Subject: Cargo and camera drone for our field crews

Hello,

We equip crews who look after remote power lines and weather stations. They need a battery-powered multirotor drone that carries tools and spares up a hillside and shows the crew the site on camera. We would take 50 a year. This is a working machine in the upper middle of the market: we pay for reliability, not for looks.

It must lift 10 kg of cargo. Ready to fly without cargo it may weigh 18 kg, because our flight permission ends at 28 kg at take-off. It must stay up for 40 minutes without cargo, hovering on no more than 2,150 W. It has to use the packs our crews already charge: 44.4 V, 40 Ah, 200 x 160 x 90 mm, 6.5 kg. Our cargo boxes measure 340 x 200 mm and stand up to 250 mm high. One person fastens them by hand.

The landing pads allow 2.2 m across the turning rotors and 700 mm of height. On the road the drone rides in a locker 750 x 700 x 700 mm, with its propellers on. One person must get it in and out without tools.

The camera must hold a steady picture ahead and to both sides, from straight down to 30 degrees above the horizon, with a cargo box on board.

The drone works outdoors in dust and light rain. It should take a landing at 1.2 m/s with full cargo and no bent parts. If one motor fails, we want a chance of getting it down whole. The crew must be able to stop the rotors by radio even when the flight computer has failed.

The builder is a small metalworking shop. It cannot cut carbon fibre, and it pays for closed moulds only where a part is needed a few hundred times a year.

Regards,
Field equipment purchasing

---

## What 28 kg asks of the rotors

At 28 kg the rotors hold 275 N. Control and gusts need about twice that. Two limits pull against each other: long blades save power, but the locker is only 750 mm wide. I size the alternatives at the full 2.2 m, with 65 mm between blade tips.

| Choice | Option | Result |
|---|---|---|
| Rotors | Four, 870 mm | Most disc area, but one dead motor leaves nothing to balance with |
| | **Six** | Shut off the dead motor's opposite and four remain, with balanced torque |
| | Eight, 560 mm | Least disc area, and two more arms at about 1.1 kg each |
| Packing | Arms swing sideways | Motors end 449 mm to the side of their hinges: over 900 mm across |
| | **Arms swing down** | 671 x 606 mm, 622 mm high |
| Cargo | Hung from the lower deck | The deck must carry 10 kg |
| | **Strapped to the battery tray** | The load goes straight to the legs; the deck stays thin |

Folding down sets the arm's length. The hinge lies 226 mm from the centre and the motor 449 mm beyond it. A hanging arm puts its motor axis 545 − 24 − 449 = 72 mm above the floor, and the lamp and its screws take 46 mm of that. So the motors stand on a 1,350 mm circle with 610 mm propellers, 1,960 mm over the tips.

## An arm that folds but does not rattle

I design each arm for 117 N at the motor: an estimated peak lift of 106 N plus a tenth.

- **Hinge:** 117 N x 0.449 m = 52.5 N m. The pin lies 24 mm under the arm, so lift closes the joint: the root's upper half nose and the knuckle's lower half shell press together.
- **Lock:** the two halves form one 7° cone, and a threaded sleeve wedges over it. Nine turns at 2 mm pitch draw it back 18 mm, past the joint. A plain hook latch would be quicker, but needs play to close. A greased O-ring resists shaking.
- **Tube:** 28.6 mm with a 1.2 mm wall. Where it leaves the knuckle, 117 N x 371 mm / 678 mm³ = 64 MPa, about a quarter of 6061-T6's yield.
- **Friction:** disc springs give about 3 N m against the arm's 3.6, so a freed arm sinks slowly; part-way down friction outweighs it, and a hand pushes it the rest.

## Blades that fold on the rotor

Each blade swings on an 8 mm shoulder bolt, 22.5 mm from the rotor's axis, and rotation pulls it straight. I estimate 2,100 N of pull at 6,000 rpm, still to be tested. The hub and a cap hold the bolt at both ends. A curved spring under the blade gives friction, and lift bears on the cap.

## Torque, axis by axis

| Axis | Needs | Has |
|---|---|---|
| Rotor | About 1.45 N m at the rear rotors in loaded hover (estimate) | 1.5 rated, 3 peak, direct drive. Only 3% to spare: the windings' heat in loaded hover is to be measured, and if it is too high the motor must grow |
| Pan | 45 g roll motor at 54 mm and about 50 g of frame at 45 mm: 0.05 N m, even with the axis level | 0.15 N m |
| Roll | 30 g tilt motor, 34 mm off axis, at 32 m/s² (full thrust, no cargo): 0.033 N m | 0.08 N m |
| Tilt | Camera ball of about 150 g, if 5 mm off axis, at 32 m/s²: 0.024 N m | 0.04 N m |

The rotor's 10 mm shaft runs in two 6900 bearings; a circlip passes the lift into the lower one. The gimbal motors are bought with bearings, encoders and hollow shafts. A 6800 bearing carries the far end of the tilt axis.

## Box behind, camera in front

Four legs run from the hub to the skids. Clamps on them hold the battery tray, and a thin deck hangs 35 mm below it. The camera hangs under the deck's nose on four silicone dampers, each with an anti-drop pin. The box sits behind it, 17 mm clear of the gimbal's sweep.

The video radio stands on the deck's back, behind the tray, on spacers that lift it over the cargo stops' studs. Under the nose it would hide part of the picture on one side at 30° up. On top of the nose it would stand nearly 4 mm into the way of the battery, which slides in from the front.

Two straps run over the tray and meet the box's edges at 53°. Pulled to 100 N, their four ends lift 4 x 100 x 0.8 = 320 N. At full thrust and 28 kg in all, the cargo asks 10 kg x 636 N / 28 kg = 227 N, and less in a heavier aircraft. The box hangs from 330 mm above the floor, so a 250 mm box clears the ground by nearly 80 mm.

## What 50 a year allows

| Pieces | Material | Process, and what it asks |
|---|---|---|
| Bottom plate; top plate, decks, gimbal plate | 7075; 6061 | Laser-cut, flat |
| Battery tray | 5052 | Laser-cut, two edges bent; strap slots rounded |
| Roots, leg sockets, tray clamps | 6061 | Milled; clamps slit last |
| Knuckles; propeller hubs | 7075 | Turned and milled; milled |
| Arm tubes; legs and skids | 6061; 7075 | Sawn stock, drilled; arm tubes turned to size at the pod's end |
| Pods | A356 | Investment-cast, seats machined |
| Pod covers | 6061 | Milled, with cooling fins |
| Motor bases and bells | 6061 | Turned; bores in one chucking |
| Pins, blade bolts, shafts | Stainless 303 | Turned |
| Lock sleeves | PA6-GF30 | Turned, fluted for grip |
| Blades, tee halves; lamp lenses | PA6-GF30; PC | Injection-moulded, 300 or more a year; draft |
| Canopy | ABS | Vacuum-formed over an open tool |
| Gimbal frame | ASA | Printed; layers laid along the bending |
| Grommets, mats, pads | EPDM | Laser-cut from sheet |

Motor cores, magnets, bearings, radios, camera, flight controller, dampers, straps and plugs are bought.

## Leads through moving joints

Two power leads and one signal lead run inside each arm, with a loop in the hub for the fold. Slack in the tube lets the pod cover hang open with its speed controller. The gimbal's leads pass through hollow shafts and are pressed into slit ways, plugs already fitted.

A latching button is the only source of the line that enables the drives. The remote stop pulls that line down through the receiver's own output, without the flight computer.

## Building and mending it

The landing gear goes on the bottom plate first, then the power board, roots and top plate. Arms are pinned in, and finished pods slide onto the tubes. Canopy, gimbal, deck and tray follow. Propellers are balanced on the bench and fitted last. In service the power board lifts out through the top plate, and four screws open a pod.

## Check against the brief

| Target | Verdict |
|---|---|
| 18 kg ready to fly | **Missed:** the parts add up to about 20.2 kg |
| 10 kg within 28 kg | **Missed:** the rotors lift it, 636 N against 296 N, but take-off is 30.2 kg. The permission leaves 7.8 kg of cargo |
| 2,150 W in hover | **Missed:** hover at 28 kg takes an estimated 85 A x 44.4 V = 3,770 W; at 20.2 kg that makes 3,770 x (20.2/28)^1.5 = 2,310 W |
| 40 minutes | **Missed with a reserve:** 1,776 Wh lasts 37 minutes with a fifth left, 46 run flat |
| Crew's battery, cargo box | Met in size: the pack's stops stand 200 mm apart, and the 340 mm box has about 5 mm each side between the legs' fittings. The buyer must confirm the pack's socket and 300 A for seconds; strapping up 10 kg single-handed, with 100 N in all four strap ends, is to be tested |
| 2.2 m across, 700 mm high | Met: 1,960 and 630 mm |
| Locker, no tools | Met in size and without tools: 671 x 606 x 622 mm. Lifting 20.2 kg in and out alone is to be tested |
| Camera view | **Partly missed:** the gimbal turns 150° each side, 90° down and 45° up, but propellers, skids and legs enter parts of the picture, and to the side so does the box's corner if the lens, not yet chosen, sees more than about 50°. Steadiness is to be tested; whether these parts may stay in view is a question for the buyer |
| Landing at 1.2 m/s | To be tested: 22 J against an estimated 31 J in the legs, if all four share it. One skid first leaves about 15 J; its share of the blow and the work of the sinking weight must be worked out, and the legs strengthened if they fall short |
| One motor out | To be tested: four rotors give 424 N against 296 N, but hover then asks about 2.1 N m of each, above the rated 1.5, and yaw can no longer be steered apart from tilt toward the dead motor, so it may spin on the way down. How long the motors bear that torque, and a landing mode that gives up yaw, have to be worked out |
| Rain and dust | To be tested: the hub is vented, with a gasket against drips, not sealed |
| Radio stop | To be tested |
| 50 a year, price | Processes suit the volume; not costed |

Weight is the main debt. Aluminium tubes and plates suit this shop but weigh more than carbon. A smaller one remains: the cargo's middle lies 53 mm behind the aircraft's, which the rear rotors must trim.

To reach 18 kg, 2.2 kg must come out: carbon arm tubes and plates, bought ready cut, and lighter pods and arm roots, with savings, strength and price to be worked out. Hover then takes 3,770 x (18/28)^1.5 = 1,940 W, and the battery lasts 44 minutes with a fifth left.

Nothing senses whether a lock sleeve is tight, so the crew must check all six by hand. A loose one can let an arm drop with its propeller turning, so each root needs a switch, read before the motors start, that catches a sleeve left undone; the last part-turn stays a check by hand, since the nylon's seat on the cone shifts with damp and wear. The switch's seat on the root's loaded neck, its sealing and its leads to the flight controller have to be worked out.

The model below still has the heavy parts and no switches. Both hold up its release.

design.py (build123d, millimetres) builds the pieces and their assembly, and ends with product, the parts list, where each made piece names the folder of its shop programs. Its other words: bodies: what moves as one, the first standing still; joins: how the copies of a body hold; joints: a tree, each at 0 in the pose drawn; stops: copies that meet at the end of a range; cables: drawn only; order: each copy with the way it comes from, and how far; show: about six seconds of the product at work; carries: the load of its use; yearly: how many are made in a year; spec: the ratings, loads, sizes and flows of such a product; drives: what moves each axis; tools: tool points with their payload; balances: it walks, flies, swims or balances. Part 1 of 4:

FILE: design.py
"""Folding hexacopter for camera work and 10 kg of strapped cargo."""
import functools
import math

from build123d import *


# ---------------------------------------------------------------- layout
ARMS = range(6)
ARM_STEP = 60
ARM_Z = 545  # arm axes above the floor
MOTOR_R = 675
PROP_D = 610
PIVOT_R, PIVOT_DROP = 226, 24  # the folding pin lies under the arm
FOLD = 90
ROTOR_ANGLES = (72, 160, 160, 112, 115, 60)
BLADE_SWINGS = (0, 0, 0, 0, 0, 0, 0, 0, 0, 10, 0, 0)
CLEAR = {2.2: 2.6, 2.5: 2.9, 3: 3.4, 4: 4.5}  # clearance holes
PITCH = {2.5: 0.45, 3: 0.5, 4: 0.7, 5: 0.8, 6: 1}
PILOT = 1.7  # for the 2.2 screws in plastic
LEAD = 0.5  # lead-in chamfers
THICK, THIN = 2.28, 1.9  # stock sheet
PCB_T = 1.6

# ---------------------------------------------------------------- hub
HUB_NOSE, NOSE_HALF, HUB_SIDE, SIDE_HALF = 197, 29, 168, 42
HUB_HALF = 22  # half the room between the plates
BOTTOM_Z = ARM_Z - HUB_HALF - THICK
TOP_Z = ARM_Z + HUB_HALF
TOP_OPENING, BOARD_ROOM = 74, 7  # the power board lifts out through the top plate, with its plugs and leads
DECK_HALF, DECK_POST_R, CANOPY_POST_R, TOP_POST = 90, 94, 171, 6
CANOPY_WALL = 1.6
CANOPY_RIM, CANOPY_SLOPE = -24, 0.06
CANOPY_TOP = HUB_HALF + THIN + TOP_POST + CANOPY_WALL
CROWN_FOOT, CROWN_TOP, CROWN_H = 112, 66, 14
NOTCH_R = 21
GASKET_IN, GASKET_W, GASKET_T = 115, 8, 8  # foam, squeezed by a quarter
MAST_AT, MAST_D, MAST_H = (100, -103), 13, 35
MAST_STUD, MAST_BORE, MAST_PILOT, MAST_LOCK = 8, 10.2, 1.5, 4  # the bore passes a six-way JST GH plug
FOOT_D, FOOT_H, FOOT_SCREW_R, FOOT_ANGLES = 27, 4.5, 10, (90, -45, -135)  # unevenly spaced, so that the compass fits only one way
GNSS_D, GNSS_H, GNSS_BOSS = 66, 18, 20
MAIN_HOLE_AT, MAIN_HOLE_D, MAIN_D = (0, 57), 30, 6.5  # the battery's plug passes the bare hole
LEAD_HOLES, LEAD_HOLE_D = ((-116, -36), (-116, 36)), 25
GROMMET_SLIT = 0.15  # grommets are slit, and go round leads that have their plugs on
BUTTON_AT = (8, -104)
VENTS, VENT_L, VENT_W = ((-66, -104), (66, -104), (-66, 104), (66, 104)), 36, 6

# power board and what stands on it
POWER_W, POWER_HOLE, POWER_POST = 130, 59, 8
POWER_Z = ARM_Z - HUB_HALF + POWER_POST
TERMINAL_X, TERMINAL_D = 8, 4.6
ARM_PLUG_X, ARM_PLUG_PITCH, ARM_PLUG_L, ARM_PLUG_H, PLUG_PIN_X, PLUG_PIN_Y = 52, 24, 32, 8, 54.6, 3.6
BUS_X, BUS_Y0, BUS_Y1, BUS_W, BUS_T = 36, -32, 40, 9, 1.52
PILOT_W, PILOT_H, PILOT_PAD = 38, 22, 3  # flight controller
EDGE_SOCKETS = {"Receiver": -48.5, "Video radio": -37, "Gimbal driver": -22, "Telemetry radio": -5, "Button pole 1": 8, "Button pole 2": 16, "Satellite antenna": 30}  # along the front edge; no two units have the same plug
POLE_X = 2.5  # the arming button's two poles
SIGNAL_X, RIBBON_Y, OUTLET_PADS = 23, 25.5, ((-38, 55), (-28, 55))

# ---------------------------------------------------------------- arm fold; x from the pin, z from the arm's axis
ROOT_BACK, ROOT_FRONT, ROOT_W = -74, -36, 40
ROOT_SCREWS = [(x, y) for x in (-68, -42) for y in (-15.5, 15.5)]
ROOT_TAP, POST_TAP, ROOT_BORE, ROOT_BORE_END, CABLE_BORE = 8.5, 9, 30, -11, 23
FORK_W, FORK_PLAY, FORK_END, FORK_WALL, HEEL = 30, 0.2, 7.5, -7, 11.5
NOSE_D, NOSE_END, CONE_X, CONE_PLAY = 36, 28, 11.5, 0.03  # root and knuckle form one cone of 7 degrees, which the sleeve wedges shut
PIN_D, PIN_BORE, PIN_HEAD_D, PIN_HEAD_BORE, PIN_M = 5.98, 6.03, 8.98, 9.03, 5
DISCS, DISC_T, DISC_CONE, DISC_TRAVEL = 3, 0.7, 0.3, 0.23  # nested disc springs: 2,000 N on the bushes' flanges, 3 N m of friction against the arm's 3.6
TONGUE_W, TONGUE_R, TONGUE_PAD, SHELL_X, BUSH_D, BUSH_FLANGE = 14, 6.5, 5, 8, 8, 1
KNUCKLE_END, THREAD_X, RELIEF_X, RELIEF_D, LOCK_PITCH = 78, 48, 44, 32.6, 2
SLEEVE_X, SLEEVE_L, SLEEVE_D, SLEEVE_TAIL, SLEEVE_GRIP, SLEEVE_PLAIN = 14, 58, 45, 40, 40, 35
FLUTES, FLUTE_D, FLUTE_DEPTH, FLUTE_L = 12, 8, 1.2, 28
FREE_TURNS, LOCK_TURNS = 9, 16  # free to fold, and off its thread
RING_CORD = 2  # a greased O-ring in the thread's relief, squeezed 12 %, keeps the sleeve from shaking loose
TUBE_D, TUBE_WALL, TUBE_X = 28.575, 1.2, 32
KNUCKLE_SEAT, CLIP_SEAT = 28.9, 28.65  # stock tube of +-0.13 leaves 0.1 to 0.23 of epoxy in the knuckle, where a jig holds it in line
TUBE_END_D, TUBE_END_L, POD_SEAT = 28.4, 43, 28.45  # the outer end is turned to size for the pod's clamp
TUBE_PIN_IN, TUBE_PIN_OUT = 6, 14  # anti-twist screws from the tube's ends
CLIP_R, CLIP_W, CLIP_D, CLIP_DROP, CLIP_REACH, CLIP_SCREW_Z = 433, 24, 36, 35.5, 43, -22

# ---------------------------------------------------------------- pod and motor; x from the motor's axis, z from the arm's axis
POD_D, POD_TOP, POD_RIM, POD_FLOOR, POD_ROOF, POD_WALL = 71, 17, 15, -12, 12.5, 2.5  # the motor stands on a pad, and draws its air in over the rim
NECK_END, NECK_X, NECK_D, TAIL_X, TAIL_W, TUBE_STOP = -97, -69, 34, -39, 50, -55
EAR_H, EAR_OUT, SLIT_W, SLIT_END = 12, 23.5, 1.2, -69
LOCK_X, LOCK_Z = TUBE_STOP - TUBE_PIN_OUT, -18  # seat of the screw that stops the pod twisting
EAR_SCREWS = [(x, y) for x in (-91, -79) for y in (-19.5, 19.5)]
LAMP_X, LAMP_W, LAMP_H, LAMP_Z, LAMP_DEPTH, LAMP_SCREW = 34, 38, 21, -1.5, 11, 13
LAMP_BOARD, LAMP_LEAD = (33, 16), (8, 4.5)
ROOM_BACK, ROOM_FRONT = -37, 30
SEAL_T, SEAL_GRIP, POWER_D, POWER_AT, SIGNAL_D, SIGNAL_AT = 3, 0.4, 4.2, (5.6, 4.5), 2.5, (0, 4.5)  # where the leads enter the pod
SEAL_STOP, NECK_BORE, LEAD_PLAY = TUBE_STOP + SEAL_T - SEAL_GRIP, 21, 0.2  # the tube's end squeezes the grommet against a shoulder
SLACK_WAVES, SLACK_H = 10, 14  # the leads lie in waves in the tube
COVER_T, COVER_ROUND, COVER_SINK, COVER_TAP, COVER_SCREWS = 5, 4, 2, 8, [(x, s * y) for x, y in ((-33.5, 20), (8, 30)) for s in (-1, 1)]
FIN_GAP, FIN_PITCH, FIN_DEPTH, FINS = 3.4, 5.4, 2.5, 6
STUD_D, STUD_H = 8, 3
DRAINS = ((16, -24), (16, 24), (-31, 0))
PHASE_X, PHASE_SLOT, PHASE_D, PHASE_PITCH = 25.5, (16, 6.6), 3, 4.6  # the bare slot passes the motor's plugs
PHASE_PLUG_D, PHASE_PLUG_L, PHASE_PLUG_Z, PHASE_SOCKET_L = 5, 8, 5.5, 10  # the plugs draw out over the ceramic capacitors
ESC_X0, ESC_X1, ESC_W, ESC_TAIL, ESC_GAP, PAD_T = -28, 28.5, 50, (-35, 14.5), 1.2, 1.5  # the thermal pad is squeezed by a fifth
ESC_CAPS, ESC_LOBE = [(x, s * y) for x, y in ((-3.5, 26), (-14.3, 23.3)) for s in (-1, 1)], 30  # four tall capacitors stand on lobes of the board
ESC_SCREWS = [(x, s * 17.5) for x in (-24.5, 20) for s in (-1, 1)]
ESC_Z = POD_FLOOR + ESC_GAP
ESC_FEED, ESC_PHASES, ESC_SIGNAL, ESC_LAMP = (-29, 7.5), (21, 11), (-29, 0), (-4, -17)  # solder pads and sockets
FEED_HOLES, FEED_HOLE_D = [(ESC_FEED[0], s * ESC_FEED[1]) for s in (1, -1)], 2.9  # the 12 AWG leads are soldered through the board
MOTOR_PCD, SPIGOT_D, SPIGOT_SEAT, SPIGOT_H = 35, 25.96, 26, 1.5
SPIGOT_DEPTH = SPIGOT_H + 0.3  # the pilot only centres the motor, which bears on the pad alone
FLANGE_Z, FLANGE_TOP, BOSS_D, BOSS_TOP = 18, 20, 44, 23
STATOR_D, STATOR_BORE, STATOR_Z, STATOR_H, SLOTS, POLES = 62, 28, 25.5, 15, 24, 28
TOOTH_W, SLOT_IN, SLOT_OUT, COIL_END = 3, 22.5, 30, 2.3  # teeth with parallel flanks, of insulated 0.2 sheet
BEARING_D, BEARING_W, SHAFT_D, LIP_D, LIP_Z = 22, 6, 10, 19, 40  # 6900 bearings
BEARING_SEAT, JOURNAL_D = BEARING_D - 0.005, SHAFT_D - 0.01  # K7, with retaining compound against the heat; the shaft slides in, g6
PRESS_D = SHAFT_D + 0.04  # the shaft's seat stays tight in the hot bell, and goes in with retaining compound
WAVE_D, WAVE_BORE, WAVE_T, WAVE_GAP = 16, 10.2, 0.2, 0.8  # a wave washer preloads both bearings with 30 N
LOWER_BEARING_Z = POD_TOP - SPIGOT_H
BELL_Z, BELL_TOP, BELL_WEB, BELL_SEAT, MAGNET_Z, MAGNET_H = 20.7, 50, 44, 68.6, 24.5, 17
SHAFT_HEAD_D, SHAFT_HEAD_H = 14, 2
BASE_WINDOWS, BELL_WINDOWS = (4, 27.5, 8, 44), (6, 24, 13, 20)  # count, radius, width, angle
PROP_PCD, BLADE_PIVOT, HUB_T, HUB_END_R, POST_X, POST_Y, CAP_T = 22, 22.5, 6, 9, 11, 12, 3.04
BOLT_D, BOLT_BORE, BOLT_M, BOLT_SINK = 8, 8.03, 6, 2.7  # 2,100 N of pull on each at 6,000 rpm
WASHER_D, WASHER_BORE, WASHER_T, SPRING_GAP = 16, 8.4, 1.6, 1.1  # the spring lies under the blade, so that lift bears on the cap
BLADE_T, BLADE_ROOT_R, BLADE_ROOT_L, BLADE_WEB, GATE_FLAT = 12, 11, 14, 4.4, 10.8  # 42 MPa in the eye at 6,000 rpm, 18 in loaded hover
EYE_D, BEAD_D, BEAD_W, COLLAR_D = 13, 14, 3, 16.4  # the bush that is moulded into the eye
RIB_W, RIB_ROWS = 4, [(11.6, 8.3, -8.6), (10.4, 6, -7.5), (8.6, 4, -7), (7, 3.5, -7), (2, 3.5, -7)]
BLADE_Z = BELL_TOP + HUB_T + SPRING_GAP + WASHER_T + BLADE_T / 2
POST_H = BLADE_T + 2 * WASHER_T + SPRING_GAP
BLADE_L = PROP_D / 2 - BLADE_PIVOT
CAMBER = 0.045  # of the chord
# station, leading edge, trailing edge, thickness, pitch angle
BLADE_ROWS = [(12, 10.5, -10.5, 4.2, 0), (24, 10.7, -17, 4.5, 10), (40, 11, -35, 4.5, 19), (56, 12, -35, 4.5, 19), (110, 14, -26, 4, 14),
              (175, 17, -16, 3.2, 10), (230, 17, -9, 2.4, 8), (262, 13, -6, 1.9, 7), (277, 8, -4, 1.5, 6), (BLADE_L, 2, -3, 1.2, 6)]

# ---------------------------------------------------------------- landing gear; in a leg's frame z runs up the leg from the skid
SKID_X, SKID_Z, SKID_L, LEG_Y, LEG_LEAN = 310, 20, 596, 70, 21.5
LEG_D, LEG_WALL, LEG_SEAT = 15.875, 1.6, 16  # in 7075 the four legs spring back from 31 J
SIN, COS = math.sin(math.radians(LEG_LEAN)), math.cos(math.radians(LEG_LEAN))
LEG_TOP = (BOTTOM_Z - SKID_Z) / COS
SOCKET_W, SOCKET_L, SOCKET_STOP, SOCKET_IN, SOCKET_OUT, SOCKET_RIB = 22, 84, 20, -13, 30, 6
SOCKET_SCREWS = [(u, y) for u in (-7, 23) for y in (-6, 6)]  # along the level face
SOCKET_BOLTS, SAW_D, SAW_W, SAW_END = (-46, -74), 40, 1.2, (-26, -42)
LEG_L = LEG_TOP - SOCKET_STOP - LEG_D / 2
TEE_D, TEE_HALF, TEE_H, TEE_WEB, TEE_GAP, TEE_BOLT = 22, 21, 40, 3, 0.3, 15.5
CUSHION_YS, CUSHION_L, CUSHION_END, CUSHION_GRIP = (-220, -135, 135, 220), 56, 27, 15.4
TRAY_Z, TRAY_L, TRAY_FRONT, TRAY_BACK, TRAY_LIP, TRAY_BEND = 373, 300, -93, 139, 10, 2.5
CLAMP_S = (TRAY_Z - SKID_Z) / COS
CLAMP_LOW, CLAMP_HIGH, CLAMP_EAR, CLAMP_SHELF, CLAMP_SCREWS, CLAMP_TAP = -2, 22, 19, -42, (-36, -26), 8
BATTERY_L, BATTERY_W, BATTERY_H, MAT_T = 200, 160, 90, 5
BATTERY_Z = TRAY_Z + MAT_T
SOCKET_OFF, PLUG_Y, PLUG_Z = 9, -48, 50  # the battery's socket
MAT_Y, MAT_W = 54, 36  # two strips; a cargo strap runs between them
STRAP_X, STRAP_W, STRAP_T = 67, 20, 1.2
SLOT_W, SLOT_ROUND = 4, 1  # both edges of every strap slot are rounded
STOP_D, STOP_H, STOP_STUD = 15, 15, 10  # rubber buffers
BATTERY_STOPS = [(s * (BATTERY_L + STOP_D) / 2, y) for s in (-1, 1) for y in (-60, 60)] + [(x, (BATTERY_W + STOP_D) / 2) for x in (-40, 40)]  # beside and behind it
TRAY_HOLE_AT = (-116, -36)

# The deck carries the camera and the small radios in front, and the video radio at its back. Behind the camera a box of up to 340 x 200 is strapped up against four pads, one under each of the rear hangers.
# Its two straps run over the tray and down through slots near its ends, and meet the box's edges at 53 degrees: pulled to 100 N, they lift 320 N,
# where 10 kg asks 226 N at full thrust
CARGO_Y, CARGO_L, CARGO_STRAP_X, CARGO_STRAP_W = 53, 200, 140, 25
CARGO_STRAPS, CARGO_PADS = (CARGO_Y - 56, CARGO_Y + 56), (CARGO_Y - 75, CARGO_Y + 75)
CARGO_PAD, PAD_OFF, PAD_HOLE = (40, 30, 4), 12, 9
CARGO_STOPS = [(x, CARGO_Y + s * (CARGO_L + STOP_D) / 2) for s in (-1, 1) for x in (-29, 29)]  # before and behind the box; they keep it 17 from the gimbal's sweep
HANGER_X, HANGER_L = 86, 35
HANGERS = [(x, y) for x in (-HANGER_X, HANGER_X) for y in (-78, *CARGO_PADS)]
LOAD_Z = TRAY_Z - THICK - HANGER_L  # top of the payload deck
LOAD_HALF, LOAD_NOSE, LOAD_FRONT, LOAD_SHOULDER = 96, 38, -175, -138
LOAD_HIP, LOAD_BACK, LOAD_WINDOW = 146, 205, (130, 112)
RADIO_AT, RADIO_SIZE, RADIO_GAP = (0, 177), (70, 68, 46), 10  # behind the tray, out of the camera's sight; the gap clears the cargo stops' studs
RADIO_LEAD, RADIO_COAX = ((-118, 5), (-76, 5), (-76, 160), (-35, 160)), ((-94, -55), (-94, 150))  # between tray and deck, past the hangers
RADIO_SCREWS = [(x, y) for x in (-10, 10) for y in (-20, 20)]
RADIO_Z = LOAD_Z + RADIO_GAP
UNIT_X, UNIT_Y, UNIT_SIZE, UNIT_SCREW = 58, -62, (44, 40, 30), 15
TELEMETRY_AT, DRIVER_AT, RECEIVER_AT = ((s * UNIT_X, UNIT_Y) for s in (-1, 0, 1))
WHIP_D, WHIP_L, WHIP_S = 7, 56, (286, 346, 330)  # video and telemetry on the left, control alone on the right
WHIP_OFF, HOLDER_H, HOLDER_Z = 31, 10, -16  # a quarter wave behind the leg
OUTLET_S = 338

# ---------------------------------------------------------------- gimbal; from the ball's centre, looking to -y
GIMBAL_AT, PAN_POSE = (0, -137), 12
PAN_STOP, ROLL_STOP, LUG_T, LUG_LAP = 153, 48, 4, 3  # the lugs meet 3 degrees past the driver's limits
DAMPER_XY, DAMPER_H, DAMPER_NECK, GIMBAL_PLATE = 26, 14, 8, 72
DAMPER_BORE, DAMPER_HEAD = 4, 2
KEEPER_D, KEEPER_T, KEEPER_SHANK, KEEPER_GROOVE, KEEPER_MOUTH, KEEPER_FREE = 12, 1.5, 3, 2.4, 2.1, 3  # a pin through each damper catches the gimbal before a head pulls out
KEEPER_L = DAMPER_H + 2 * (THIN + DAMPER_HEAD) + KEEPER_FREE
HEAD_D, HEAD_H, HEAD_FLOOR, HEAD_SCREW_R = 48, 15, 3.6, 19.5
PAN_Z, ROLL_Y, TILT_X = 76, 46, 27
PAN_MOTOR, ROLL_MOTOR, TILT_MOTOR = (46, 21, 26), (35, 16, 22), (28, 14, 19)  # diameter, length, screw circle
BALL_Z = LOAD_Z - 2 * THIN - DAMPER_H - HEAD_H - PAN_MOTOR[1] - PAN_Z
BALL_R, BALL_LONG, BALL_WALL, BALL_END, LID_T, LID_SINK = 36, 50, 2.6, 3.6, 4, 2
BEZEL_D, BEZEL_Y, GLASS_D, GLASS_T = 38, -35, 32, 1.5
LID_SCREW_R, CAMERA_SCREWS = 26, [(12, -8), (12, 8)]
EAR_PROFILE = [(28, 28), (38, 25.5), (48, 20), (57, 12), (62, 0)]  # x, radius
EAR_PAD, BRIDGE_T, BRIDGE_SCREWS = 30, 5, [(39, -5.5), (39, 5.5)]
ARM_T, ARM_W = 9, 12
ARM_WAY_D, WAY_D, LAY_W, SHAFT_BORE, PLUG_HOLE = 5, 4, 1.4, 8, 8.5  # the leads are pressed into their ways through a slit; JST SH plugs pass shafts and holes
IDLER_D, IDLER_SEAT, IDLER_STUB, IDLER_W, IDLER_X = 19, 19.03, 10.005, 5, 28.5  # 6800 bearing, bonded in

UP, DOWN = (Align.CENTER, Align.CENTER, Align.MIN), (Align.CENTER, Align.CENTER, Align.MAX)
FLIP = Rot(180, 0, 0)


def polar(r, angle):
    return (r * math.cos(math.radians(angle)), r * math.sin(math.radians(angle)))


def ring(d, count=4, start=45):
    return [polar(d / 2, start + 360 / count * k) for k in range(count)]


def turn(point, angle):
    c, s = polar(1, angle)
    return (point[0] * c - point[1] * s, point[0] * s + point[1] * c)


def square(half):
    return [(x, y) for x in (-half, half) for y in (-half, half)]


def level(u, v=0):
    """In a leg's frame: x and z of the point that lies u outboard and v higher."""
    return (u * COS + v * SIN, v * COS - u * SIN)


def rounded(before, corner, after, radius):
    """Start, middle and end of the arc that rounds a corner."""
    back, ahead = (before - corner).normalized(), (after - corner).normalized()
    half = math.radians(back.get_angle(ahead)) / 2
    return corner + back * (radius / math.tan(half)), corner + (back + ahead).normalized() * (radius / math.sin(half) - radius), corner + ahead * (radius / math.tan(half))


def outline(points, plane=Plane.XY, radius=0):
    """A polygon; a third number rounds that corner."""
    spots = [Vector(p[:2]) for p in points]
    radii = [p[2] if len(p) > 2 else radius for p in points]
    corners = [rounded(a, b, c, r) if r else (b, b, b) for a, b, c, r in zip(spots[-1:] + spots, spots, spots[1:] + spots[:1], radii)]
    edges = []
    for here, following, r in zip(corners, corners[1:] + corners[:1], radii):
        if r:
            edges.append(Edge.make_three_point_arc(*here))
        edges.append(Edge.make_line(here[2], following[0]))
    face = Face(Wire(edges))
    return plane * (face if face.normal_at().Z > 0 else -face)


def half_section(points):
    """Radius and height, to be revolved about z."""
    return outline(points, Plane.XZ)


def hexagon(half, radius, z=0):
    """Corners toward the arms."""
    return outline(ring(2 * half / math.cos(math.pi / 6), 6, 0), Plane.XY.offset(z), radius)


def hub_outline(inset, z=0):
    """Six noses with hollow sides between them."""
    side = turn((HUB_SIDE, -SIDE_HALF), ARM_STEP / 2)
    rim = [turn(p, ARM_STEP * k) for k in ARMS for p in ((side[0], -side[1]), (HUB_NOSE, -NOSE_HALF), (HUB_NOSE, NOSE_HALF), side)]
    corners = []
    for a, b, c in zip(rim[-1:] + rim, rim, rim[1:] + rim[:1]):
        m, n = (Vector(p[1] - q[1], q[0] - p[0]).normalized() for p, q in ((a, b), (b, c)))
        corners.append(tuple(Vector(b) + (m + n) * (inset / (1 + m.dot(n))))[:2])
    return outline(corners, Plane.XY.offset(z), 8)


def windows(count, radius, width, angle):
    with BuildSketch() as flat:
        with PolarLocations(0, count):
            SlotArc(Edge.make_circle(radius, start_angle=-angle / 2, end_angle=angle / 2), width)
    return flat.sketch


def bent_way(points, radius):
    with BuildLine() as way:
        FilletPolyline(*points, radius=radius)
    return way.wire()


def tunnel(points, d):
    way = bent_way(points, WAY_BEND)
    return Solid.sweep(Face(Wire.make_circle(d / 2, Plane(way @ 0, z_dir=way % 0))), way)


def leg_frame(side, y):
    """side 0 is the right one, 1 the left."""
    return Rot(0, 0, 180 * side) * Pos(SKID_X, y, SKID_Z) * Rot(0, -LEG_LEAN, 0)


LEGS = [leg_frame(side, y) for side in (0, 1) for y in (-LEG_Y, LEG_Y)]  # right front, right rear, left rear, left front
ROOT_HOLES = [turn((PIVOT_R + x, y), ARM_STEP * k) for k in ARMS for x, y in ROOT_SCREWS]
SOCKET_HOLES = [tuple((leg * Pos(level(u)[0], y, LEG_TOP + level(u)[1])).position)[:2] for leg in LEGS for u, y in SOCKET_SCREWS]
CLAMP_HOLES = [tuple((leg * Pos(level(u)[0], 0, CLAMP_S + level(u)[1])).position)[:2] for leg in LEGS for u in CLAMP_SCREWS]
DECK_POSTS, CANOPY_POSTS = ring(2 * DECK_POST_R, 6, 0), ring(2 * CANOPY_POST_R, 6, 0)
DAMPERS = [(GIMBAL_AT[0] + x, GIMBAL_AT[1] + y) for x, y in square(DAMPER_XY)]
RADIO_HOLES = [(RADIO_AT[0] + x, RADIO_AT[1] + y) for x, y in RADIO_SCREWS]
UNIT_HOLES = [(x + s * UNIT_SCREW, y) for x, y in (RECEIVER_AT, TELEMETRY_AT, DRIVER_AT) for s in (-1, 1)]
FOOT_SCREWS = [polar(FOOT_SCREW_R, angle) for angle in FOOT_ANGLES]
MAST_HOLES = [(MAST_AT[0] + x, MAST_AT[1] + y) for x, y in FOOT_SCREWS]


# ================================================================ hub
def make_bottom_plate():
    with BuildPart() as plate:
        with BuildSketch():
            add(hub_outline(3))
            with Locations(*ROOT_HOLES, *SOCKET_HOLES):
                Circle(CLEAR[4] / 2, mode=Mode.SUBTRACT)
            with Locations(*square(POWER_HOLE)):
                Circle(CLEAR[3] / 2, mode=Mode.SUBTRACT)
            with Locations(MAIN_HOLE_AT):
                Circle(MAIN_HOLE_D / 2, mode=Mode.SUBTRACT)
            with Locations(*LEAD_HOLES):
                Circle(LEAD_HOLE_D / 2, mode=Mode.SUBTRACT)
            with Locations(BUTTON_AT):
                Circle(12.2 / 2, mode=Mode.SUBTRACT)  # 12 mm panel button
            with Locations(*VENTS):
                SlotOverall(VENT_L, VENT_W, rotation=90, mode=Mode.SUBTRACT)
        extrude(amount=THICK)
    return plate.part


def make_top_plate():
    with BuildPart() as plate:
        with BuildSketch():
            add(hub_outline(6))
            add(hexagon(TOP_OPENING, 15), mode=Mode.SUBTRACT)
            RectangleRounded(POWER_W + 2 * BOARD_ROOM, POWER_W + 2 * BOARD_ROOM, 8, mode=Mode.SUBTRACT)
            with Locations(*ROOT_HOLES):
                Circle(CLEAR[4] / 2, mode=Mode.SUBTRACT)
            with Locations(*CANOPY_POSTS, *DECK_POSTS, *MAST_HOLES):
                Circle(CLEAR[3] / 2, mode=Mode.SUBTRACT)
            with Locations(MAST_AT):
                Circle(MAST_D / 2 + 0.1, mode=Mode.SUBTRACT)
            with PolarLocations(98, 2, start_angle=90):
                SlotOverall(76, 24, rotation=90, mode=Mode.SUBTRACT)  # lightening
            with PolarLocations(140, 6, start_angle=ARM_STEP / 2):
                SlotOverall(40, 22, rotation=90, mode=Mode.SUBTRACT)
        extrude(amount=THIN)
    return plate.part


def make_avionics_deck():
    """Left free for optional equipment."""
    with BuildPart() as deck:
        with BuildSketch():
            add(hexagon(DECK_HALF, 10))
            with Locations(*DECK_POSTS):
                Circle(CLEAR[3] / 2, mode=Mode.SUBTRACT)
            with PolarLocations(64, 6, start_angle=ARM_STEP / 2):
                SlotOverall(56, 20, rotation=90, mode=Mode.SUBTRACT)
            with PolarLocations(34, 6, start_angle=ARM_STEP / 2):
                SlotOverall(26, 12, rotation=90, mode=Mode.SUBTRACT)
        extrude(amount=THIN)
    return deck.part


def make_canopy_gasket():
    """Keeps drips off the power board; the hub is vented, not sealed."""
    with BuildPart() as gasket:
        with BuildSketch():
            add(hexagon(GASKET_IN + GASKET_W, 20 + GASKET_W))
            add(hexagon(GASKET_IN, 20), mode=Mode.SUBTRACT)
        extrude(amount=GASKET_T)
    return gasket.part


def canopy_body(wall, rim=CANOPY_RIM):
    """The canopy's outside or, with its wall, the tool that it is formed over."""
    shoulder, top = CANOPY_TOP - 7, CANOPY_TOP - wall
    rows = [*[(wall + CANOPY_SLOPE * (z - CANOPY_RIM), z) for z in (rim, shoulder - wall / 4)], (5 + wall * 0.7, CANOPY_TOP - 2 - wall * 0.7), (10 + wall / 4, top)]
    with BuildPart() as body:
        loft([hub_outline(inset, z) for inset, z in rows], ruled=True)
        loft([hexagon(CROWN_FOOT, 30, top), hexagon(CROWN_TOP, 30, top + CROWN_H)], ruled=True)
    return body.part


def make_canopy():
    with BuildPart() as canopy:
        add(canopy_body(0))
        add(canopy_body(CANOPY_WALL, CANOPY_RIM - 1), mode=Mode.SUBTRACT)
        with BuildSketch(*[Plane(Rot(0, 0, ARM_STEP * k) * Plane.YZ.offset(HUB_NOSE - 9).location) for k in ARMS]):
            Circle(NOTCH_R)
            Rectangle(2 * NOTCH_R, 30, align=(Align.CENTER, Align.MAX))
        extrude(amount=12, mode=Mode.SUBTRACT)
        with Locations(*[(x, y, CANOPY_TOP) for x, y in CANOPY_POSTS]):
            Hole(CLEAR[3] / 2, 4)
        with Locations((*MAST_AT, CANOPY_TOP)):
            Hole(MAST_D / 2 + 0.5, 4)
    return canopy.part


MAST_TOP = MAST_H + MAST_STUD
MAST_FOOT = [(MAST_D / 2 - LEAD, -MAST_PILOT), (MAST_D / 2, LEAD - MAST_PILOT), (MAST_D / 2, 0), (FOOT_D / 2, 0)]
MAST_SHANK = [(MAST_D / 2 - LEAD, MAST_TOP), (MAST_D / 2, MAST_TOP - LEAD), (MAST_D / 2, FOOT_H), (FOOT_D / 2, FOOT_H)]


def make_mast():
    """The antenna is pushed on, and clocked by a set screw in the cross hole."""
    with BuildPart() as mast:
        revolve(half_section([(MAST_BORE / 2, -MAST_PILOT), *MAST_FOOT, *MAST_SHANK[::-1], (MAST_BORE / 2, MAST_TOP)]), Axis.Z)
        with Locations(*[Pos(x, y, 0) * FLIP for x, y in FOOT_SCREWS]):
            Hole(3 / 2, FOOT_H)
        with Locations(Pos(0, MAST_D / 2, MAST_H + MAST_LOCK) * Rot(-90, 0, 0)):
            Hole(3.1 / 2, 3)
    return mast.part


def make_power_board():
    with BuildPart() as board:
        with BuildSketch():
            RectangleRounded(POWER_W, POWER_W, 3)
            with Locations(*square(POWER_HOLE)):
                Circle(3.2 / 2, mode=Mode.SUBTRACT)
            with Locations(*[(s * PLUG_PIN_X, ARM_PLUG_PITCH * row + y) for s in (-1, 1) for row in (-1, 0, 1) for y in (-PLUG_PIN_Y, PLUG_PIN_Y)]):
                Circle(2.7 / 2, mode=Mode.SUBTRACT)  # XT60
            with Locations(*[(s * TERMINAL_X, MAIN_HOLE_AT[1]) for s in (-1, 1)]):
                Circle(TERMINAL_D / 2, mode=Mode.SUBTRACT)
            with Locations(*OUTLET_PADS):
                Circle(2.15 / 2, mode=Mode.SUBTRACT)
        extrude(amount=PCB_T)
    return board.part


BUS_OUTLINE = [(-BUS_X, BUS_Y0), (BUS_W - BUS_X, BUS_Y0), (BUS_W - BUS_X, BUS_Y1 - BUS_W), (BUS_X - BUS_W, BUS_Y1 - BUS_W), (BUS_X - BUS_W, BUS_Y0), (BUS_X, BUS_Y0), (BUS_X, BUS_Y1), (-BUS_X, BUS_Y1)]


def make_bus_bar():
    with BuildPart() as bar:
        extrude(outline(BUS_OUTLINE, radius=2), BUS_T)
    return bar.part


# ================================================================ arm fold
CONE_SLOPE = (ROOT_W - NOSE_D) / 2 / (NOSE_END - CONE_X)
CHEEK = TONGUE_W / 2 + BUSH_FLANGE  # the cheek that the tongue is drawn against
ROOT_WINDOW = ((ROOT_BACK + ROOT_FRONT) / 2, 14, 24)  # centre, length, height
FORK_TOP = -8


def tangent(point, radius, way):
    """The direction, seen from the origin, of the spot where a line from the point touches a circle round the origin."""
    return math.degrees(math.atan2(point[1], point[0]) + way * math.acos(radius / math.hypot(*point)))


def make_arm_root():
    r, nose, low = ROOT_W / 2, NOSE_D / 2, -PIVOT_DROP - HEEL
    chin = FORK_END * math.tan(math.radians(tangent((FORK_WALL, -HEEL), FORK_END, 1)) / 2) - PIVOT_DROP
    with BuildPart() as root:
        with Locations(((ROOT_BACK + ROOT_FRONT) / 2, 0, 0)):
            Box(ROOT_FRONT - ROOT_BACK, ROOT_W, 2 * HUB_HALF)
        revolve(outline([(ROOT_FRONT, 0), (ROOT_FRONT, r), (CONE_X, r), (NOSE_END, nose), (NOSE_END, 0)]), Axis.X, 180)
        extrude(outline([(ROOT_FRONT, 0), (FORK_END, 0), (FORK_END, chin, FORK_END), (FORK_WALL, low), (-14, low, 4), (-27, -HUB_HALF, 6), (ROOT_FRONT, -HUB_HALF)], Plane.XZ), r, both=True)
        for side in (-1, 1):  # the fork is narrower than the neck
            extrude(outline([(ROOT_FRONT, FORK_TOP, 6), (CONE_X, FORK_TOP), (CONE_X, low), (ROOT_FRONT, low)], Plane.XZ.offset(side * (r + FORK_W / 2) / 2)), (r - FORK_W / 2) / 2, both=True, mode=Mode.SUBTRACT)
        with Locations((FORK_WALL, CHEEK, 0)):
            Box(20, 2 * CHEEK + FORK_PLAY, -low, align=(Align.MIN, Align.MAX, Align.MAX), mode=Mode.SUBTRACT)
        with Locations(Pos(0, -FORK_W / 2, -PIVOT_DROP) * Rot(90, 0, 0)):
            Hole(PIN_HEAD_BORE / 2, FORK_W / 2)
        with Locations(Plane.YZ.offset(NOSE_END)):
            Hole(CABLE_BORE / 2)
        with Locations(Plane.YZ.offset(ROOT_BORE_END)):
            Cylinder(ROOT_BORE / 2, -ROOT_BACK, align=DOWN, mode=Mode.SUBTRACT)
        with BuildSketch(Plane.XZ):
            with Locations((0, -PIVOT_DROP)):
                Circle(PIN_BORE / 2)
            with Locations((ROOT_WINDOW[0], 0)):
                RectangleRounded(*ROOT_WINDOW[1:], 6)
        extrude(amount=r, both=True, mode=Mode.SUBTRACT)
        with Locations(*[way * Pos(x, y, HUB_HALF) for way in (Location(), FLIP) for x, y in ROOT_SCREWS]):
            Hole(4 / 2, ROOT_TAP)
        with Locations((CANOPY_POST_R - PIVOT_R, 0, HUB_HALF)):
            Hole(3 / 2, POST_TAP)
    return root.part


KNUCKLE_OUTSIDE = [(CONE_X, ROOT_W / 2 - CONE_PLAY), (NOSE_END, NOSE_D / 2 - CONE_PLAY), (RELIEF_X, NOSE_D / 2 - CONE_PLAY), (RELIEF_X, RELIEF_D / 2), (THREAD_X, RELIEF_D / 2), (THREAD_X, NOSE_D / 2),
                   (KNUCKLE_END - 1.5, NOSE_D / 2), (KNUCKLE_END, NOSE_D / 2 - 1.5)]
KNUCKLE_INSIDE = [(KNUCKLE_END, KNUCKLE_SEAT / 2 + LEAD), (KNUCKLE_END - LEAD, KNUCKLE_SEAT / 2), (TUBE_X, KNUCKLE_SEAT / 2), (TUBE_X, CABLE_BORE / 2)]


def make_knuckle():
    """The flat under the tongue lies against the fork's wall when the arm hangs down."""
    pad, shell = (TONGUE_PAD, FORK_WALL), KNUCKLE_OUTSIDE[0][1]
    heel, back = polar(TONGUE_R, tangent(pad, TONGUE_R, -1)), polar(TONGUE_R, 135)
    crest = (SHELL_X, back[1] + SHELL_X - back[0])
    with BuildPart() as knuckle:
        revolve(outline([(SHELL_X, shell), *KNUCKLE_OUTSIDE, *KNUCKLE_INSIDE, (SHELL_X, CABLE_BORE / 2)]), Axis.X)  # M36 x 2
        with Locations((NOSE_END, 0, 0)):
            Box(NOSE_END, ROOT_W, ROOT_W, align=(Align.MAX, Align.CENTER, Align.MIN), mode=Mode.SUBTRACT)
        with BuildSketch(Plane(origin=(0, 0, -PIVOT_DROP), x_dir=(1, 0, 0), z_dir=(0, -1, 0))):
            with BuildLine():
                ThreePointArc(back, (-TONGUE_R, 0), heel)
                Polyline(heel, pad, (CONE_X, FORK_WALL), (CONE_X, crest[1]), crest, back)
            make_face()
        extrude(amount=TONGUE_W / 2, both=True)
        with BuildSketch(Plane.YZ.offset(SHELL_X)) as web:
            Circle(shell)
            Rectangle(TONGUE_W, PIVOT_DROP, align=(Align.CENTER, Align.MAX))
            fillet(web.vertices().group_by(Axis.Y)[1], 6)
            split(bisect_by=Plane.XZ)
        extrude(amount=CONE_X - SHELL_X)
        with Locations(Plane.YZ):
            Cylinder(CABLE_BORE / 2, 2 * TUBE_X, mode=Mode.SUBTRACT)
        with Locations(Pos(0, 0, -PIVOT_DROP) * Rot(90, 0, 0)):
            Cylinder(BUSH_D / 2, TONGUE_W, mode=Mode.SUBTRACT)
        with Locations((TUBE_X + TUBE_PIN_IN, 0, NOSE_D / 2)):
            Hole(3 / 2, 6)
    return knuckle.part


PIN_TOP, PIN_END, PIN_TIP = FORK_W / 2 + 1.5, -FORK_W / 2 - 1.7, -FORK_W / 2 - 11
PIN_NECK, PIN_RELIEF, PIN_KEY, PIN_KEY_L = 3.8, 1.3, 4, 3
PIN_PROFILE = [(PIN_M / 2 - LEAD, PIN_TIP), (PIN_M / 2, PIN_TIP + LEAD), (PIN_M / 2, PIN_END), (PIN_D / 2 - 0.2, PIN_END), (PIN_D / 2, PIN_END + 0.2), (PIN_D / 2, CHEEK),
               (PIN_HEAD_D / 2 - 0.3, CHEEK), (PIN_HEAD_D / 2, CHEEK + 0.3)]


def make_hinge_pin():
    """Its head slides in one cheek, and draws the tongue against the other."""
    with BuildPart() as pin:
        revolve(half_section([(0, PIN_TIP), *PIN_PROFILE, (PIN_HEAD_D / 2, PIN_TOP - LEAD), (PIN_HEAD_D / 2 - LEAD, PIN_TOP), (0, PIN_TOP)]), Axis.Z)
        revolve(half_section([(PIN_NECK / 2, PIN_END - PIN_RELIEF), (PIN_D, PIN_END - PIN_RELIEF), (PIN_D, PIN_END), (PIN_NECK / 2, PIN_END)]), Axis.Z, mode=Mode.SUBTRACT)
        with BuildSketch(Plane.XY.offset(PIN_TOP)):
            RegularPolygon(PIN_KEY / 2, 6, major_radius=False)
        extrude(amount=-PIN_KEY_L, mode=Mode.SUBTRACT)
        with Locations((0, 0, PIN_TOP)):
            Hole(PIN_KEY / 2 + 0.05, PIN_KEY_L + 0.5)
    return pin.part


SLEEVE_MOUTH = ROOT_W / 2 - (SLEEVE_X - CONE_X) * CONE_SLOPE
SLEEVE_BORE = NOSE_D / 2 + 0.06
SLEEVE_OUTSIDE = [(SLEEVE_D / 2 - 1, 0), (SLEEVE_D / 2, 1), (SLEEVE_D / 2, SLEEVE_GRIP), (SLEEVE_TAIL / 2, SLEEVE_L)]
SLEEVE_INSIDE = [(NOSE_D / 2, SLEEVE_L), (NOSE_D / 2, SLEEVE_PLAIN), (SLEEVE_BORE, SLEEVE_PLAIN), (SLEEVE_BORE, (SLEEVE_MOUTH - SLEEVE_BORE) / CONE_SLOPE), (SLEEVE_MOUTH, 0)]


def make_lock_sleeve():
    with BuildPart() as sleeve:
        revolve(half_section(SLEEVE_OUTSIDE + SLEEVE_INSIDE), Axis.Z)  # M36 x 2
        with PolarLocations(SLEEVE_D / 2 + FLUTE_D / 2 - FLUTE_DEPTH, FLUTES):
            Cylinder(FLUTE_D / 2, FLUTE_L, align=UP, mode=Mode.SUBTRACT)
    return sleeve.part


TUBE_L = MOTOR_R + TUBE_STOP - PIVOT_R - TUBE_X
TUBE_END = [(TUBE_L, TUBE_END_D / 2 - 0.3), (TUBE_L - 0.3, TUBE_END_D / 2), (TUBE_L - TUBE_END_L, TUBE_END_D / 2), (TUBE_L - TUBE_END_L - LEAD, TUBE_D / 2)]


def make_arm_tube():
    with BuildPart() as tube:
        revolve(outline([*TUBE_END, (0, TUBE_D / 2), (0, TUBE_D / 2 - TUBE_WALL), (TUBE_L, TUBE_D / 2 - TUBE_WALL)]), Axis.X)
        with Locations(Pos(TUBE_PIN_IN, 0, TUBE_D / 2), FLIP * Pos(TUBE_L - TUBE_PIN_OUT, 0, TUBE_D / 2)):
            Hole(3.1 / 2, 4)
    return tube.part


def make_fold_clip():
    """x is across the arm, y is up."""
    r, stalk = CLIP_D / 2, 6.5
    with BuildPart() as clip:
        with BuildSketch() as flat:
            Circle(r)
            add(outline([(stalk, 0), (stalk, -27, 1.5), (-0.75, -27), (-0.75, -CLIP_DROP, 4), (-CLIP_REACH + 9, -CLIP_DROP + 3, 10), (-CLIP_REACH, -15, 6), (-CLIP_REACH + 11, -8, 1.5), (-CLIP_REACH + 13, -11.5, 1.5),
                         (-CLIP_REACH + 5.5, -16.5, 3), (-CLIP_REACH + 12, -CLIP_DROP + 9, 6), (-stalk - 2, -CLIP_DROP + 7, 3), (-stalk - 2, 0)]))
            Circle(CLIP_SEAT / 2, mode=Mode.SUBTRACT)
            Rectangle(1.5, 28, align=(Align.CENTER, Align.MAX), mode=Mode.SUBTRACT)
        extrude(amount=CLIP_W)
        with Locations(Pos(stalk, CLIP_SCREW_Z, CLIP_W / 2) * Rot(0, 90, 0)):
            CounterBoreHole(2.3 / 2, 3.2 / 2, stalk, 2 * stalk + 2)
    return clip.part


# ================================================================ pod
def pod_plan(inset=0, back=TAIL_X, front=LAMP_X):
    """The pod from above: a drop round the motor, with a flat nose for the lamp."""
    r, tail, nose = POD_D / 2 - inset, (back, TAIL_W / 2 - inset), (front, LAMP_W / 2 - inset * 0.2)
    side = [tail, polar(r, tangent(tail, r, -1)), polar(r, tangent(nose, r, 1)), nose]
    with BuildSketch() as plan:
        with BuildLine():
            Line(side[0], side[1])
            RadiusArc(side[1], side[2], r)
            Line(side[2], side[3])
            mirror(about=Plane.XZ)
            Line(tail, (tail[0], -tail[1]))
            Line(nose, (nose[0], -nose[1]))
        make_face()
    face = plan.sketch.face()
    return face if face.normal_at().Z > 0 else -face


def pod_room(stock=0):
    """The speed controller's bay and the ways out of it that are cast in."""
    with BuildPart() as room:
        with BuildSketch(Plane.XY.offset(POD_FLOOR - stock)):
            add(pod_plan(POD_WALL, ROOM_BACK, ROOM_FRONT))
            for x, y in COVER_SCREWS:
                with Locations((x, y + math.copysign(5, y))):
                    SlotCenterToCenter(10, 8, rotation=90, mode=Mode.SUBTRACT)
                if x < 0:
                    with Locations((x - 5, y + math.copysign(5, y))):
                        Rectangle(10, 18, mode=Mode.SUBTRACT)
            offset(amount=-1.5)
            offset(amount=1.5)  # rounds the corners
        extrude(amount=POD_ROOF - POD_FLOOR + stock)
        fillet(room.edges().group_by(Axis.Z)[-1], 1)
        with Locations((0, 0, POD_ROOF)):
            Cylinder(LIP_D / 2, POD_TOP - POD_ROOF + stock, align=UP)
        with BuildSketch(Plane.XY.offset(POD_ROOF)):
            with Locations((PHASE_X, 0)):
                SlotOverall(*PHASE_SLOT, rotation=90)
        extrude(amount=POD_RIM - POD_ROOF)
    return room.part


def pod_bore(stock=0):
    with BuildPart() as bore:
        revolve(outline([(NECK_END, 0), (NECK_END, POD_SEAT / 2 - stock), (SEAL_STOP - stock, POD_SEAT / 2 - stock), (SEAL_STOP - stock, NECK_BORE / 2), (ROOM_BACK, NECK_BORE / 2), (ROOM_BACK, 0)]), Axis.X)
    return bore.part


def pod_body(stock=0):
    """The pod's outside, with stock on the faces for motor and cover."""
    rows = [(NECK_X, NECK_D, NECK_D / 2 - 0.5), ((NECK_X + TAIL_X) / 2, NECK_D + 7, 11), (TAIL_X, TAIL_W, 5)]
    with BuildPart() as body:
        for x, width, radius in rows:
            with BuildSketch(Plane.YZ.offset(x)):
                RectangleRounded(width, NECK_D, radius)
        loft()
        with BuildSketch(Plane.YZ.offset(NECK_X)):
            RectangleRounded(NECK_D, NECK_D, rows[0][2])
        extrude(amount=NECK_END - NECK_X)
        extrude(Pos(0, 0, POD_FLOOR - stock) * pod_plan(), POD_RIM - POD_FLOOR + stock)
        with Locations((0, 0, POD_RIM)):
            Cylinder(BOSS_D / 2, POD_TOP - POD_RIM + stock, align=UP)
        ear = [(NECK_END, EAR_OUT, 3), (NECK_X - 4, EAR_OUT, 6), (NECK_X + 6, NECK_D / 2 - 2)]
        extrude(outline(ear + [(x, -y, *r) for x, y, *r in ear[::-1]]), EAR_H / 2, both=True)
        with Locations((LOCK_X, 0, LOCK_Z)):
            Cylinder(7 / 2, 3, align=UP)
    return body.part


def make_pod():
    with BuildPart() as pod:
        add(pod_body())
        add([pod_room(), pod_bore()], mode=Mode.SUBTRACT)
        with Locations(Plane.YZ.offset(NECK_END)):
            Cone(POD_SEAT / 2 + LEAD, POD_SEAT / 2, LEAD, align=UP, mode=Mode.SUBTRACT)
        with Locations((SLIT_END, 0, 0)):
            Box(SLIT_END - NECK_END, 2 * EAR_OUT, SLIT_W, align=(Align.MAX, Align.CENTER, Align.CENTER), mode=Mode.SUBTRACT)
        with Locations((0, 0, POD_TOP)):
            Hole(SPIGOT_SEAT / 2, SPIGOT_DEPTH)
            with Locations(*ring(MOTOR_PCD)):
                Hole(CLEAR[4] / 2, 5)
        with Locations(*[Pos(x, y, POD_FLOOR) * FLIP for x, y in COVER_SCREWS]):
            Hole(3 / 2, COVER_TAP)
        with Locations(*[Pos(x, y, -EAR_H / 2) * FLIP for x, y in EAR_SCREWS]):
            CounterBoreHole(3 / 2, CLEAR[3] / 2, EAR_H / 2, EAR_H)
        with Locations(Pos(LOCK_X, 0, LOCK_Z) * FLIP):
            Hole(3 / 2, 5)
        with Locations(Plane.YZ.offset(LAMP_X)):
            with Locations((-LAMP_SCREW, LAMP_Z), (LAMP_SCREW, LAMP_Z)):
                Hole(2.5 / 2, 5)
            with Locations((LAMP_LEAD[0], LAMP_Z + LAMP_LEAD[1])):
                Hole(6 / 2, 5)
    return pod.part


SEAL_D = POD_SEAT + SEAL_GRIP
SEAL_HOLES = [*[((s * POWER_AT[0], POWER_AT[1]), POWER_D + LEAD_PLAY, -90) for s in (1, -1)], (SIGNAL_AT, SIGNAL_D + LEAD_PLAY, 90)]  # place, diameter, way of the slit


def make_lead_grommet():
    """Closes the pod toward the tube. Its rim is held fast; the three leads slide in their holes, with silicone grease."""
    with BuildPart() as grommet:
        with BuildSketch():
            Circle(SEAL_D / 2)
            for spot, d, angle in SEAL_HOLES:
                with Locations(Location(spot, angle)):
                    Circle(d / 2, mode=Mode.SUBTRACT)
                    Rectangle(SEAL_D, GROMMET_SLIT, align=(Align.MIN, Align.CENTER), mode=Mode.SUBTRACT)
        extrude(amount=SEAL_T)
    return grommet.part


def make_phase_grommet():
    """Closes the pod's roof round the motor's leads."""
    with BuildPart() as grommet:
        with BuildSketch():
            SlotOverall(PHASE_SLOT[0] + SEAL_GRIP, PHASE_SLOT[1] + SEAL_GRIP, rotation=90)
            with GridLocations(0, PHASE_PITCH, 1, 3):
                Circle(PHASE_D / 2, mode=Mode.SUBTRACT)
                Rectangle(PHASE_SLOT[1], GROMMET_SLIT, align=(Align.MIN, Align.CENTER), mode=Mode.SUBTRACT)
        extrude(amount=SEAL_T)
    return grommet.part


FIN_YS = [FIN_PITCH * (k - (FINS - 1) / 2) for k in range(FINS)]
FIN_SLOTS = [(y, (-22, -7) if abs(y) < STUD_D else (-18, 14)) for y in FIN_YS] + [(y, (7, 26)) for y in FIN_YS if abs(y) < STUD_D]

def make_pod_cover():
    """Heat sink of the speed controller; z = 0 is its joint face."""
    with BuildPart() as cover:
        extrude(pod_plan(0, TAIL_X + 0.3), -COVER_T)
        fillet(cover.edges().group_by(Axis.Z)[0], COVER_ROUND)
        with Locations(*ESC_SCREWS):
            Cylinder(5 / 2, ESC_GAP, align=UP)
        with Locations((0, 0, -COVER_T)):
            Cylinder(STUD_D / 2, STUD_H, align=DOWN)
        with BuildSketch(Plane.XY.offset(-COVER_T)):
            for y, (x0, x1) in FIN_SLOTS:
                SlotCenterPoint(((x0 + x1) / 2, y), (x1, y), FIN_GAP)
        extrude(amount=FIN_DEPTH, mode=Mode.SUBTRACT)
        with Locations(*[Pos(x, y, -COVER_T) * FLIP for x, y in COVER_SCREWS]):
            CounterBoreHole(CLEAR[3] / 2, 6.2 / 2, COVER_SINK, COVER_T)
        with Locations(*[(x, y, ESC_GAP) for x, y in ESC_SCREWS]):
            Hole(2.5 / 2, COVER_T + ESC_GAP)
        with Locations(*ESC_CAPS, *FEED_HOLES):
            Hole(10 / 2, 1.5)  # room under the capacitors' pins and the leads' ends
        with Locations(*DRAINS):
            Hole(CLEAR[3] / 2, COVER_T)
    return cover.part


ESC_SIDE = [(ESC_X1, 17), (18, ESC_W / 2), (3, ESC_W / 2), (1, ESC_LOBE), (-9, ESC_LOBE), (-20, 26.5), (ESC_X0, 21), (ESC_X0, ESC_TAIL[1]), ESC_TAIL]
ESC_OUTLINE = [(x, -y) for x, y in ESC_SIDE[::-1]] + ESC_SIDE


def make_speed_controller():
    """Varnished, and touched up once its feed leads are on; the bay is shut above and drained below."""
    with BuildPart() as board:
        extrude(outline(ESC_OUTLINE), PCB_T)
        with Locations(*[(x, y, PCB_T) for x, y in ESC_SCREWS]):
            Hole(2.7 / 2)
        with Locations(*[(x, y, PCB_T) for x, y in FEED_HOLES]):
            Hole(FEED_HOLE_D / 2)
    return board.part


def make_lamp_board():
    with BuildPart() as board:
        with BuildSketch():
            RectangleRounded(*LAMP_BOARD, 2)
            with Locations((-LAMP_SCREW, 0), (LAMP_SCREW, 0)):
                Circle(2.7 / 2, mode=Mode.SUBTRACT)
        extrude(amount=PCB_T)
    return board.part


LENS_WALL, LENS_DRAFT = 1.6, 3


def lens_body():
    with BuildPart() as body:
        with BuildSketch():
            RectangleRounded(LAMP_W, LAMP_H, 4)
        extrude(amount=LAMP_DEPTH, taper=LENS_DRAFT)
        fillet(body.edges().group_by(Axis.Z)[-1], 2.5)
    return body.part


def lens_room():
    with BuildPart() as room:
        with BuildSketch():
            RectangleRounded(LAMP_W - 2 * LENS_WALL, LAMP_H - 2 * LENS_WALL, 2.4)
        extrude(amount=LAMP_DEPTH - LENS_WALL, taper=LENS_DRAFT)
        with Locations((-LAMP_SCREW, 0, PCB_T), (LAMP_SCREW, 0, PCB_T)):
            Cone(2.7, 3, LAMP_DEPTH - PCB_T, align=UP, mode=Mode.SUBTRACT)  # posts that hold the board down
    return room.part


def make_lamp_lens():
    """Bedded in silicone on the pod's nose."""
    with BuildPart() as lens:
        add(lens_body())
        add(lens_room(), mode=Mode.SUBTRACT)
        with Locations((-LAMP_SCREW, 0, PCB_T), (LAMP_SCREW, 0, PCB_T)):
            Cone(1.5, 1.4, LAMP_DEPTH - PCB_T, align=UP, mode=Mode.SUBTRACT)
    return lens.part


# ================================================================ motor and propeller
STATOR_SEAT = STATOR_BORE - 0.04
BASE_TOP = LIP_Z + 1.5
BASE_ABOVE = [(STATOR_SEAT / 2 - LEAD, BASE_TOP), (STATOR_SEAT / 2, BASE_TOP - LEAD), (STATOR_SEAT / 2, STATOR_Z), (15.1, STATOR_Z), (15.1, BOSS_TOP), (BOSS_D / 2, BOSS_TOP), (BOSS_D / 2, FLANGE_TOP), (POD_D / 2, FLANGE_TOP)]
BASE_BELOW = [(SPIGOT_D / 2 - 0.3, LOWER_BEARING_Z), (SPIGOT_D / 2, LOWER_BEARING_Z + 0.3), (SPIGOT_D / 2, POD_TOP), (BOSS_D / 2, POD_TOP), (BOSS_D / 2, FLANGE_Z), (POD_D / 2, FLANGE_Z)]
BASE_INSIDE = [(BEARING_SEAT / 2 + 0.3, LOWER_BEARING_Z), (BEARING_SEAT / 2, LOWER_BEARING_Z + 0.3), (BEARING_SEAT / 2, LIP_Z), (LIP_D / 2, LIP_Z), (LIP_D / 2, BASE_TOP)]


def make_motor_base():
    with BuildPart() as base:
        revolve(half_section(BASE_ABOVE + BASE_BELOW[::-1] + BASE_INSIDE), Axis.Z)
        extrude(Pos(0, 0, FLANGE_Z) * windows(*BASE_WINDOWS), FLANGE_TOP - FLANGE_Z, dir=(0, 0, 1), mode=Mode.SUBTRACT)
        with Locations(*[(x, y, BOSS_TOP) for x, y in ring(MOTOR_PCD)]):
            Hole(4 / 2, BOSS_TOP - POD_TOP)
    return base.part


BELL_OUTSIDE = [(POD_D / 2, BELL_Z), (POD_D / 2, BELL_TOP - 2), (POD_D / 2 - 2, BELL_TOP)]
BELL_INSIDE = [(BELL_SEAT / 2 + 0.4, BELL_Z), (BELL_SEAT / 2, BELL_Z + 0.4), (BELL_SEAT / 2, MAGNET_Z + MAGNET_H), (33, MAGNET_Z + MAGNET_H), (33, BELL_WEB), (SHAFT_D / 2, BELL_WEB), (SHAFT_D / 2, BELL_TOP)]


def make_rotor_bell():
    """Balanced with its magnets and shaft, by putty in the corner under the web."""
    with BuildPart() as bell:
        revolve(half_section(BELL_OUTSIDE + BELL_INSIDE[::-1]), Axis.Z)
        extrude(Pos(0, 0, BELL_WEB) * windows(*BELL_WINDOWS), BELL_TOP - BELL_WEB, dir=(0, 0, 1), mode=Mode.SUBTRACT)
        with Locations(*[(x, y, BELL_TOP) for x, y in ring(PROP_PCD)]):
            Hole(3 / 2, BELL_TOP - BELL_WEB)
    return bell.part


SHAFT_END, SHAFT_TOP = LOWER_BEARING_Z - 3, BELL_TOP + SHAFT_HEAD_H
JOURNAL, PRESS_SEAT = JOURNAL_D / 2, PRESS_D / 2
SHAFT_PROFILE = [(JOURNAL - LEAD, SHAFT_END), (JOURNAL, SHAFT_END + LEAD), (JOURNAL, BELL_WEB), (PRESS_SEAT, BELL_WEB + LEAD), (PRESS_SEAT, BELL_TOP), (SHAFT_HEAD_D / 2, BELL_TOP), (SHAFT_HEAD_D / 2, SHAFT_TOP - LEAD), (SHAFT_HEAD_D / 2 - LEAD, SHAFT_TOP)]
GROOVE_D, GROOVE_W, CIRCLIP_T = 9.6, 1.1, 1  # DIN 471, 10 x 1
GROOVE_Z = LOWER_BEARING_Z - CIRCLIP_T


def make_rotor_shaft():
    with BuildPart() as shaft:
        revolve(half_section([(0, SHAFT_END), *SHAFT_PROFILE, (0, SHAFT_TOP)]), Axis.Z)
        revolve(half_section([(GROOVE_D / 2, GROOVE_Z), (SHAFT_D, GROOVE_Z), (SHAFT_D, GROOVE_Z + GROOVE_W), (GROOVE_D / 2, GROOVE_Z + GROOVE_W)]), Axis.Z, mode=Mode.SUBTRACT)
    return shaft.part


def sleeve(outer, inner, length):
    with BuildPart() as tube:
        with BuildSketch():
            Circle(outer / 2)
            Circle(inner / 2, mode=Mode.SUBTRACT)
        extrude(amount=length)
    return tube.part


BEARING_SPACER = (BEARING_D - 0.1, LIP_D, LIP_Z - LOWER_BEARING_Z - 2 * BEARING_W)
SPACER_BORE, SPACER_L = SHAFT_D + 0.1, BELL_WEB - LIP_Z - WAVE_GAP
ROTOR_SPACER = [(13.5 / 2, 0), (13.5 / 2, 1), (WAVE_D / 2, 1), (WAVE_D / 2, SPACER_L)]


def make_bearing_spacer():
    return sleeve(*BEARING_SPACER)


def make_rotor_spacer():
    """Seat of the wave washer; its step touches only the inner ring."""
    with BuildPart() as spacer:
        revolve(half_section([(SPACER_BORE / 2, 0), *ROTOR_SPACER, (SPACER_BORE / 2, SPACER_L)]), Axis.Z)
    return spacer.part


def prop_plan():
    end, root = polar(HUB_END_R, 75), (POST_X, POST_Y)
    with BuildSketch() as plan:
        with BuildLine():
            Polyline((0, POST_Y), root, (BLADE_PIVOT + end[0], end[1]))
            RadiusArc((BLADE_PIVOT + end[0], end[1]), (BLADE_PIVOT + HUB_END_R, 0), HUB_END_R)
            mirror(about=Plane.XZ)
            mirror(about=Plane.YZ)
        make_face()
    face = plan.sketch.face()
    return face if face.normal_at().Z > 0 else -face


PIVOTS, HUB_BORE = [(BLADE_PIVOT, 0), (-BLADE_PIVOT, 0)], SHAFT_HEAD_D + 0.03


def make_propeller_hub():
    with BuildPart() as hub:
        extrude(prop_plan(), HUB_T)
        with BuildSketch(Plane.XY.offset(HUB_T)):
            RectangleRounded(2 * POST_X, 2 * POST_Y, 1)
        extrude(amount=POST_H)
        with Locations(*[Pos(x, y, 0) * FLIP for x, y in PIVOTS]):
            CounterBoreHole(BOLT_BORE / 2, BOLT_HEAD_D / 2 + 0.25, BOLT_SINK, HUB_T)
        with Locations(*[(x, y, HUB_T + POST_H) for x, y in ring(PROP_PCD)]):
            Hole(CLEAR[3] / 2)
        with Locations(FLIP):
            CounterSinkHole(HUB_BORE / 2, HUB_BORE / 2 + LEAD, HUB_T + POST_H, 90)
    return hub.part
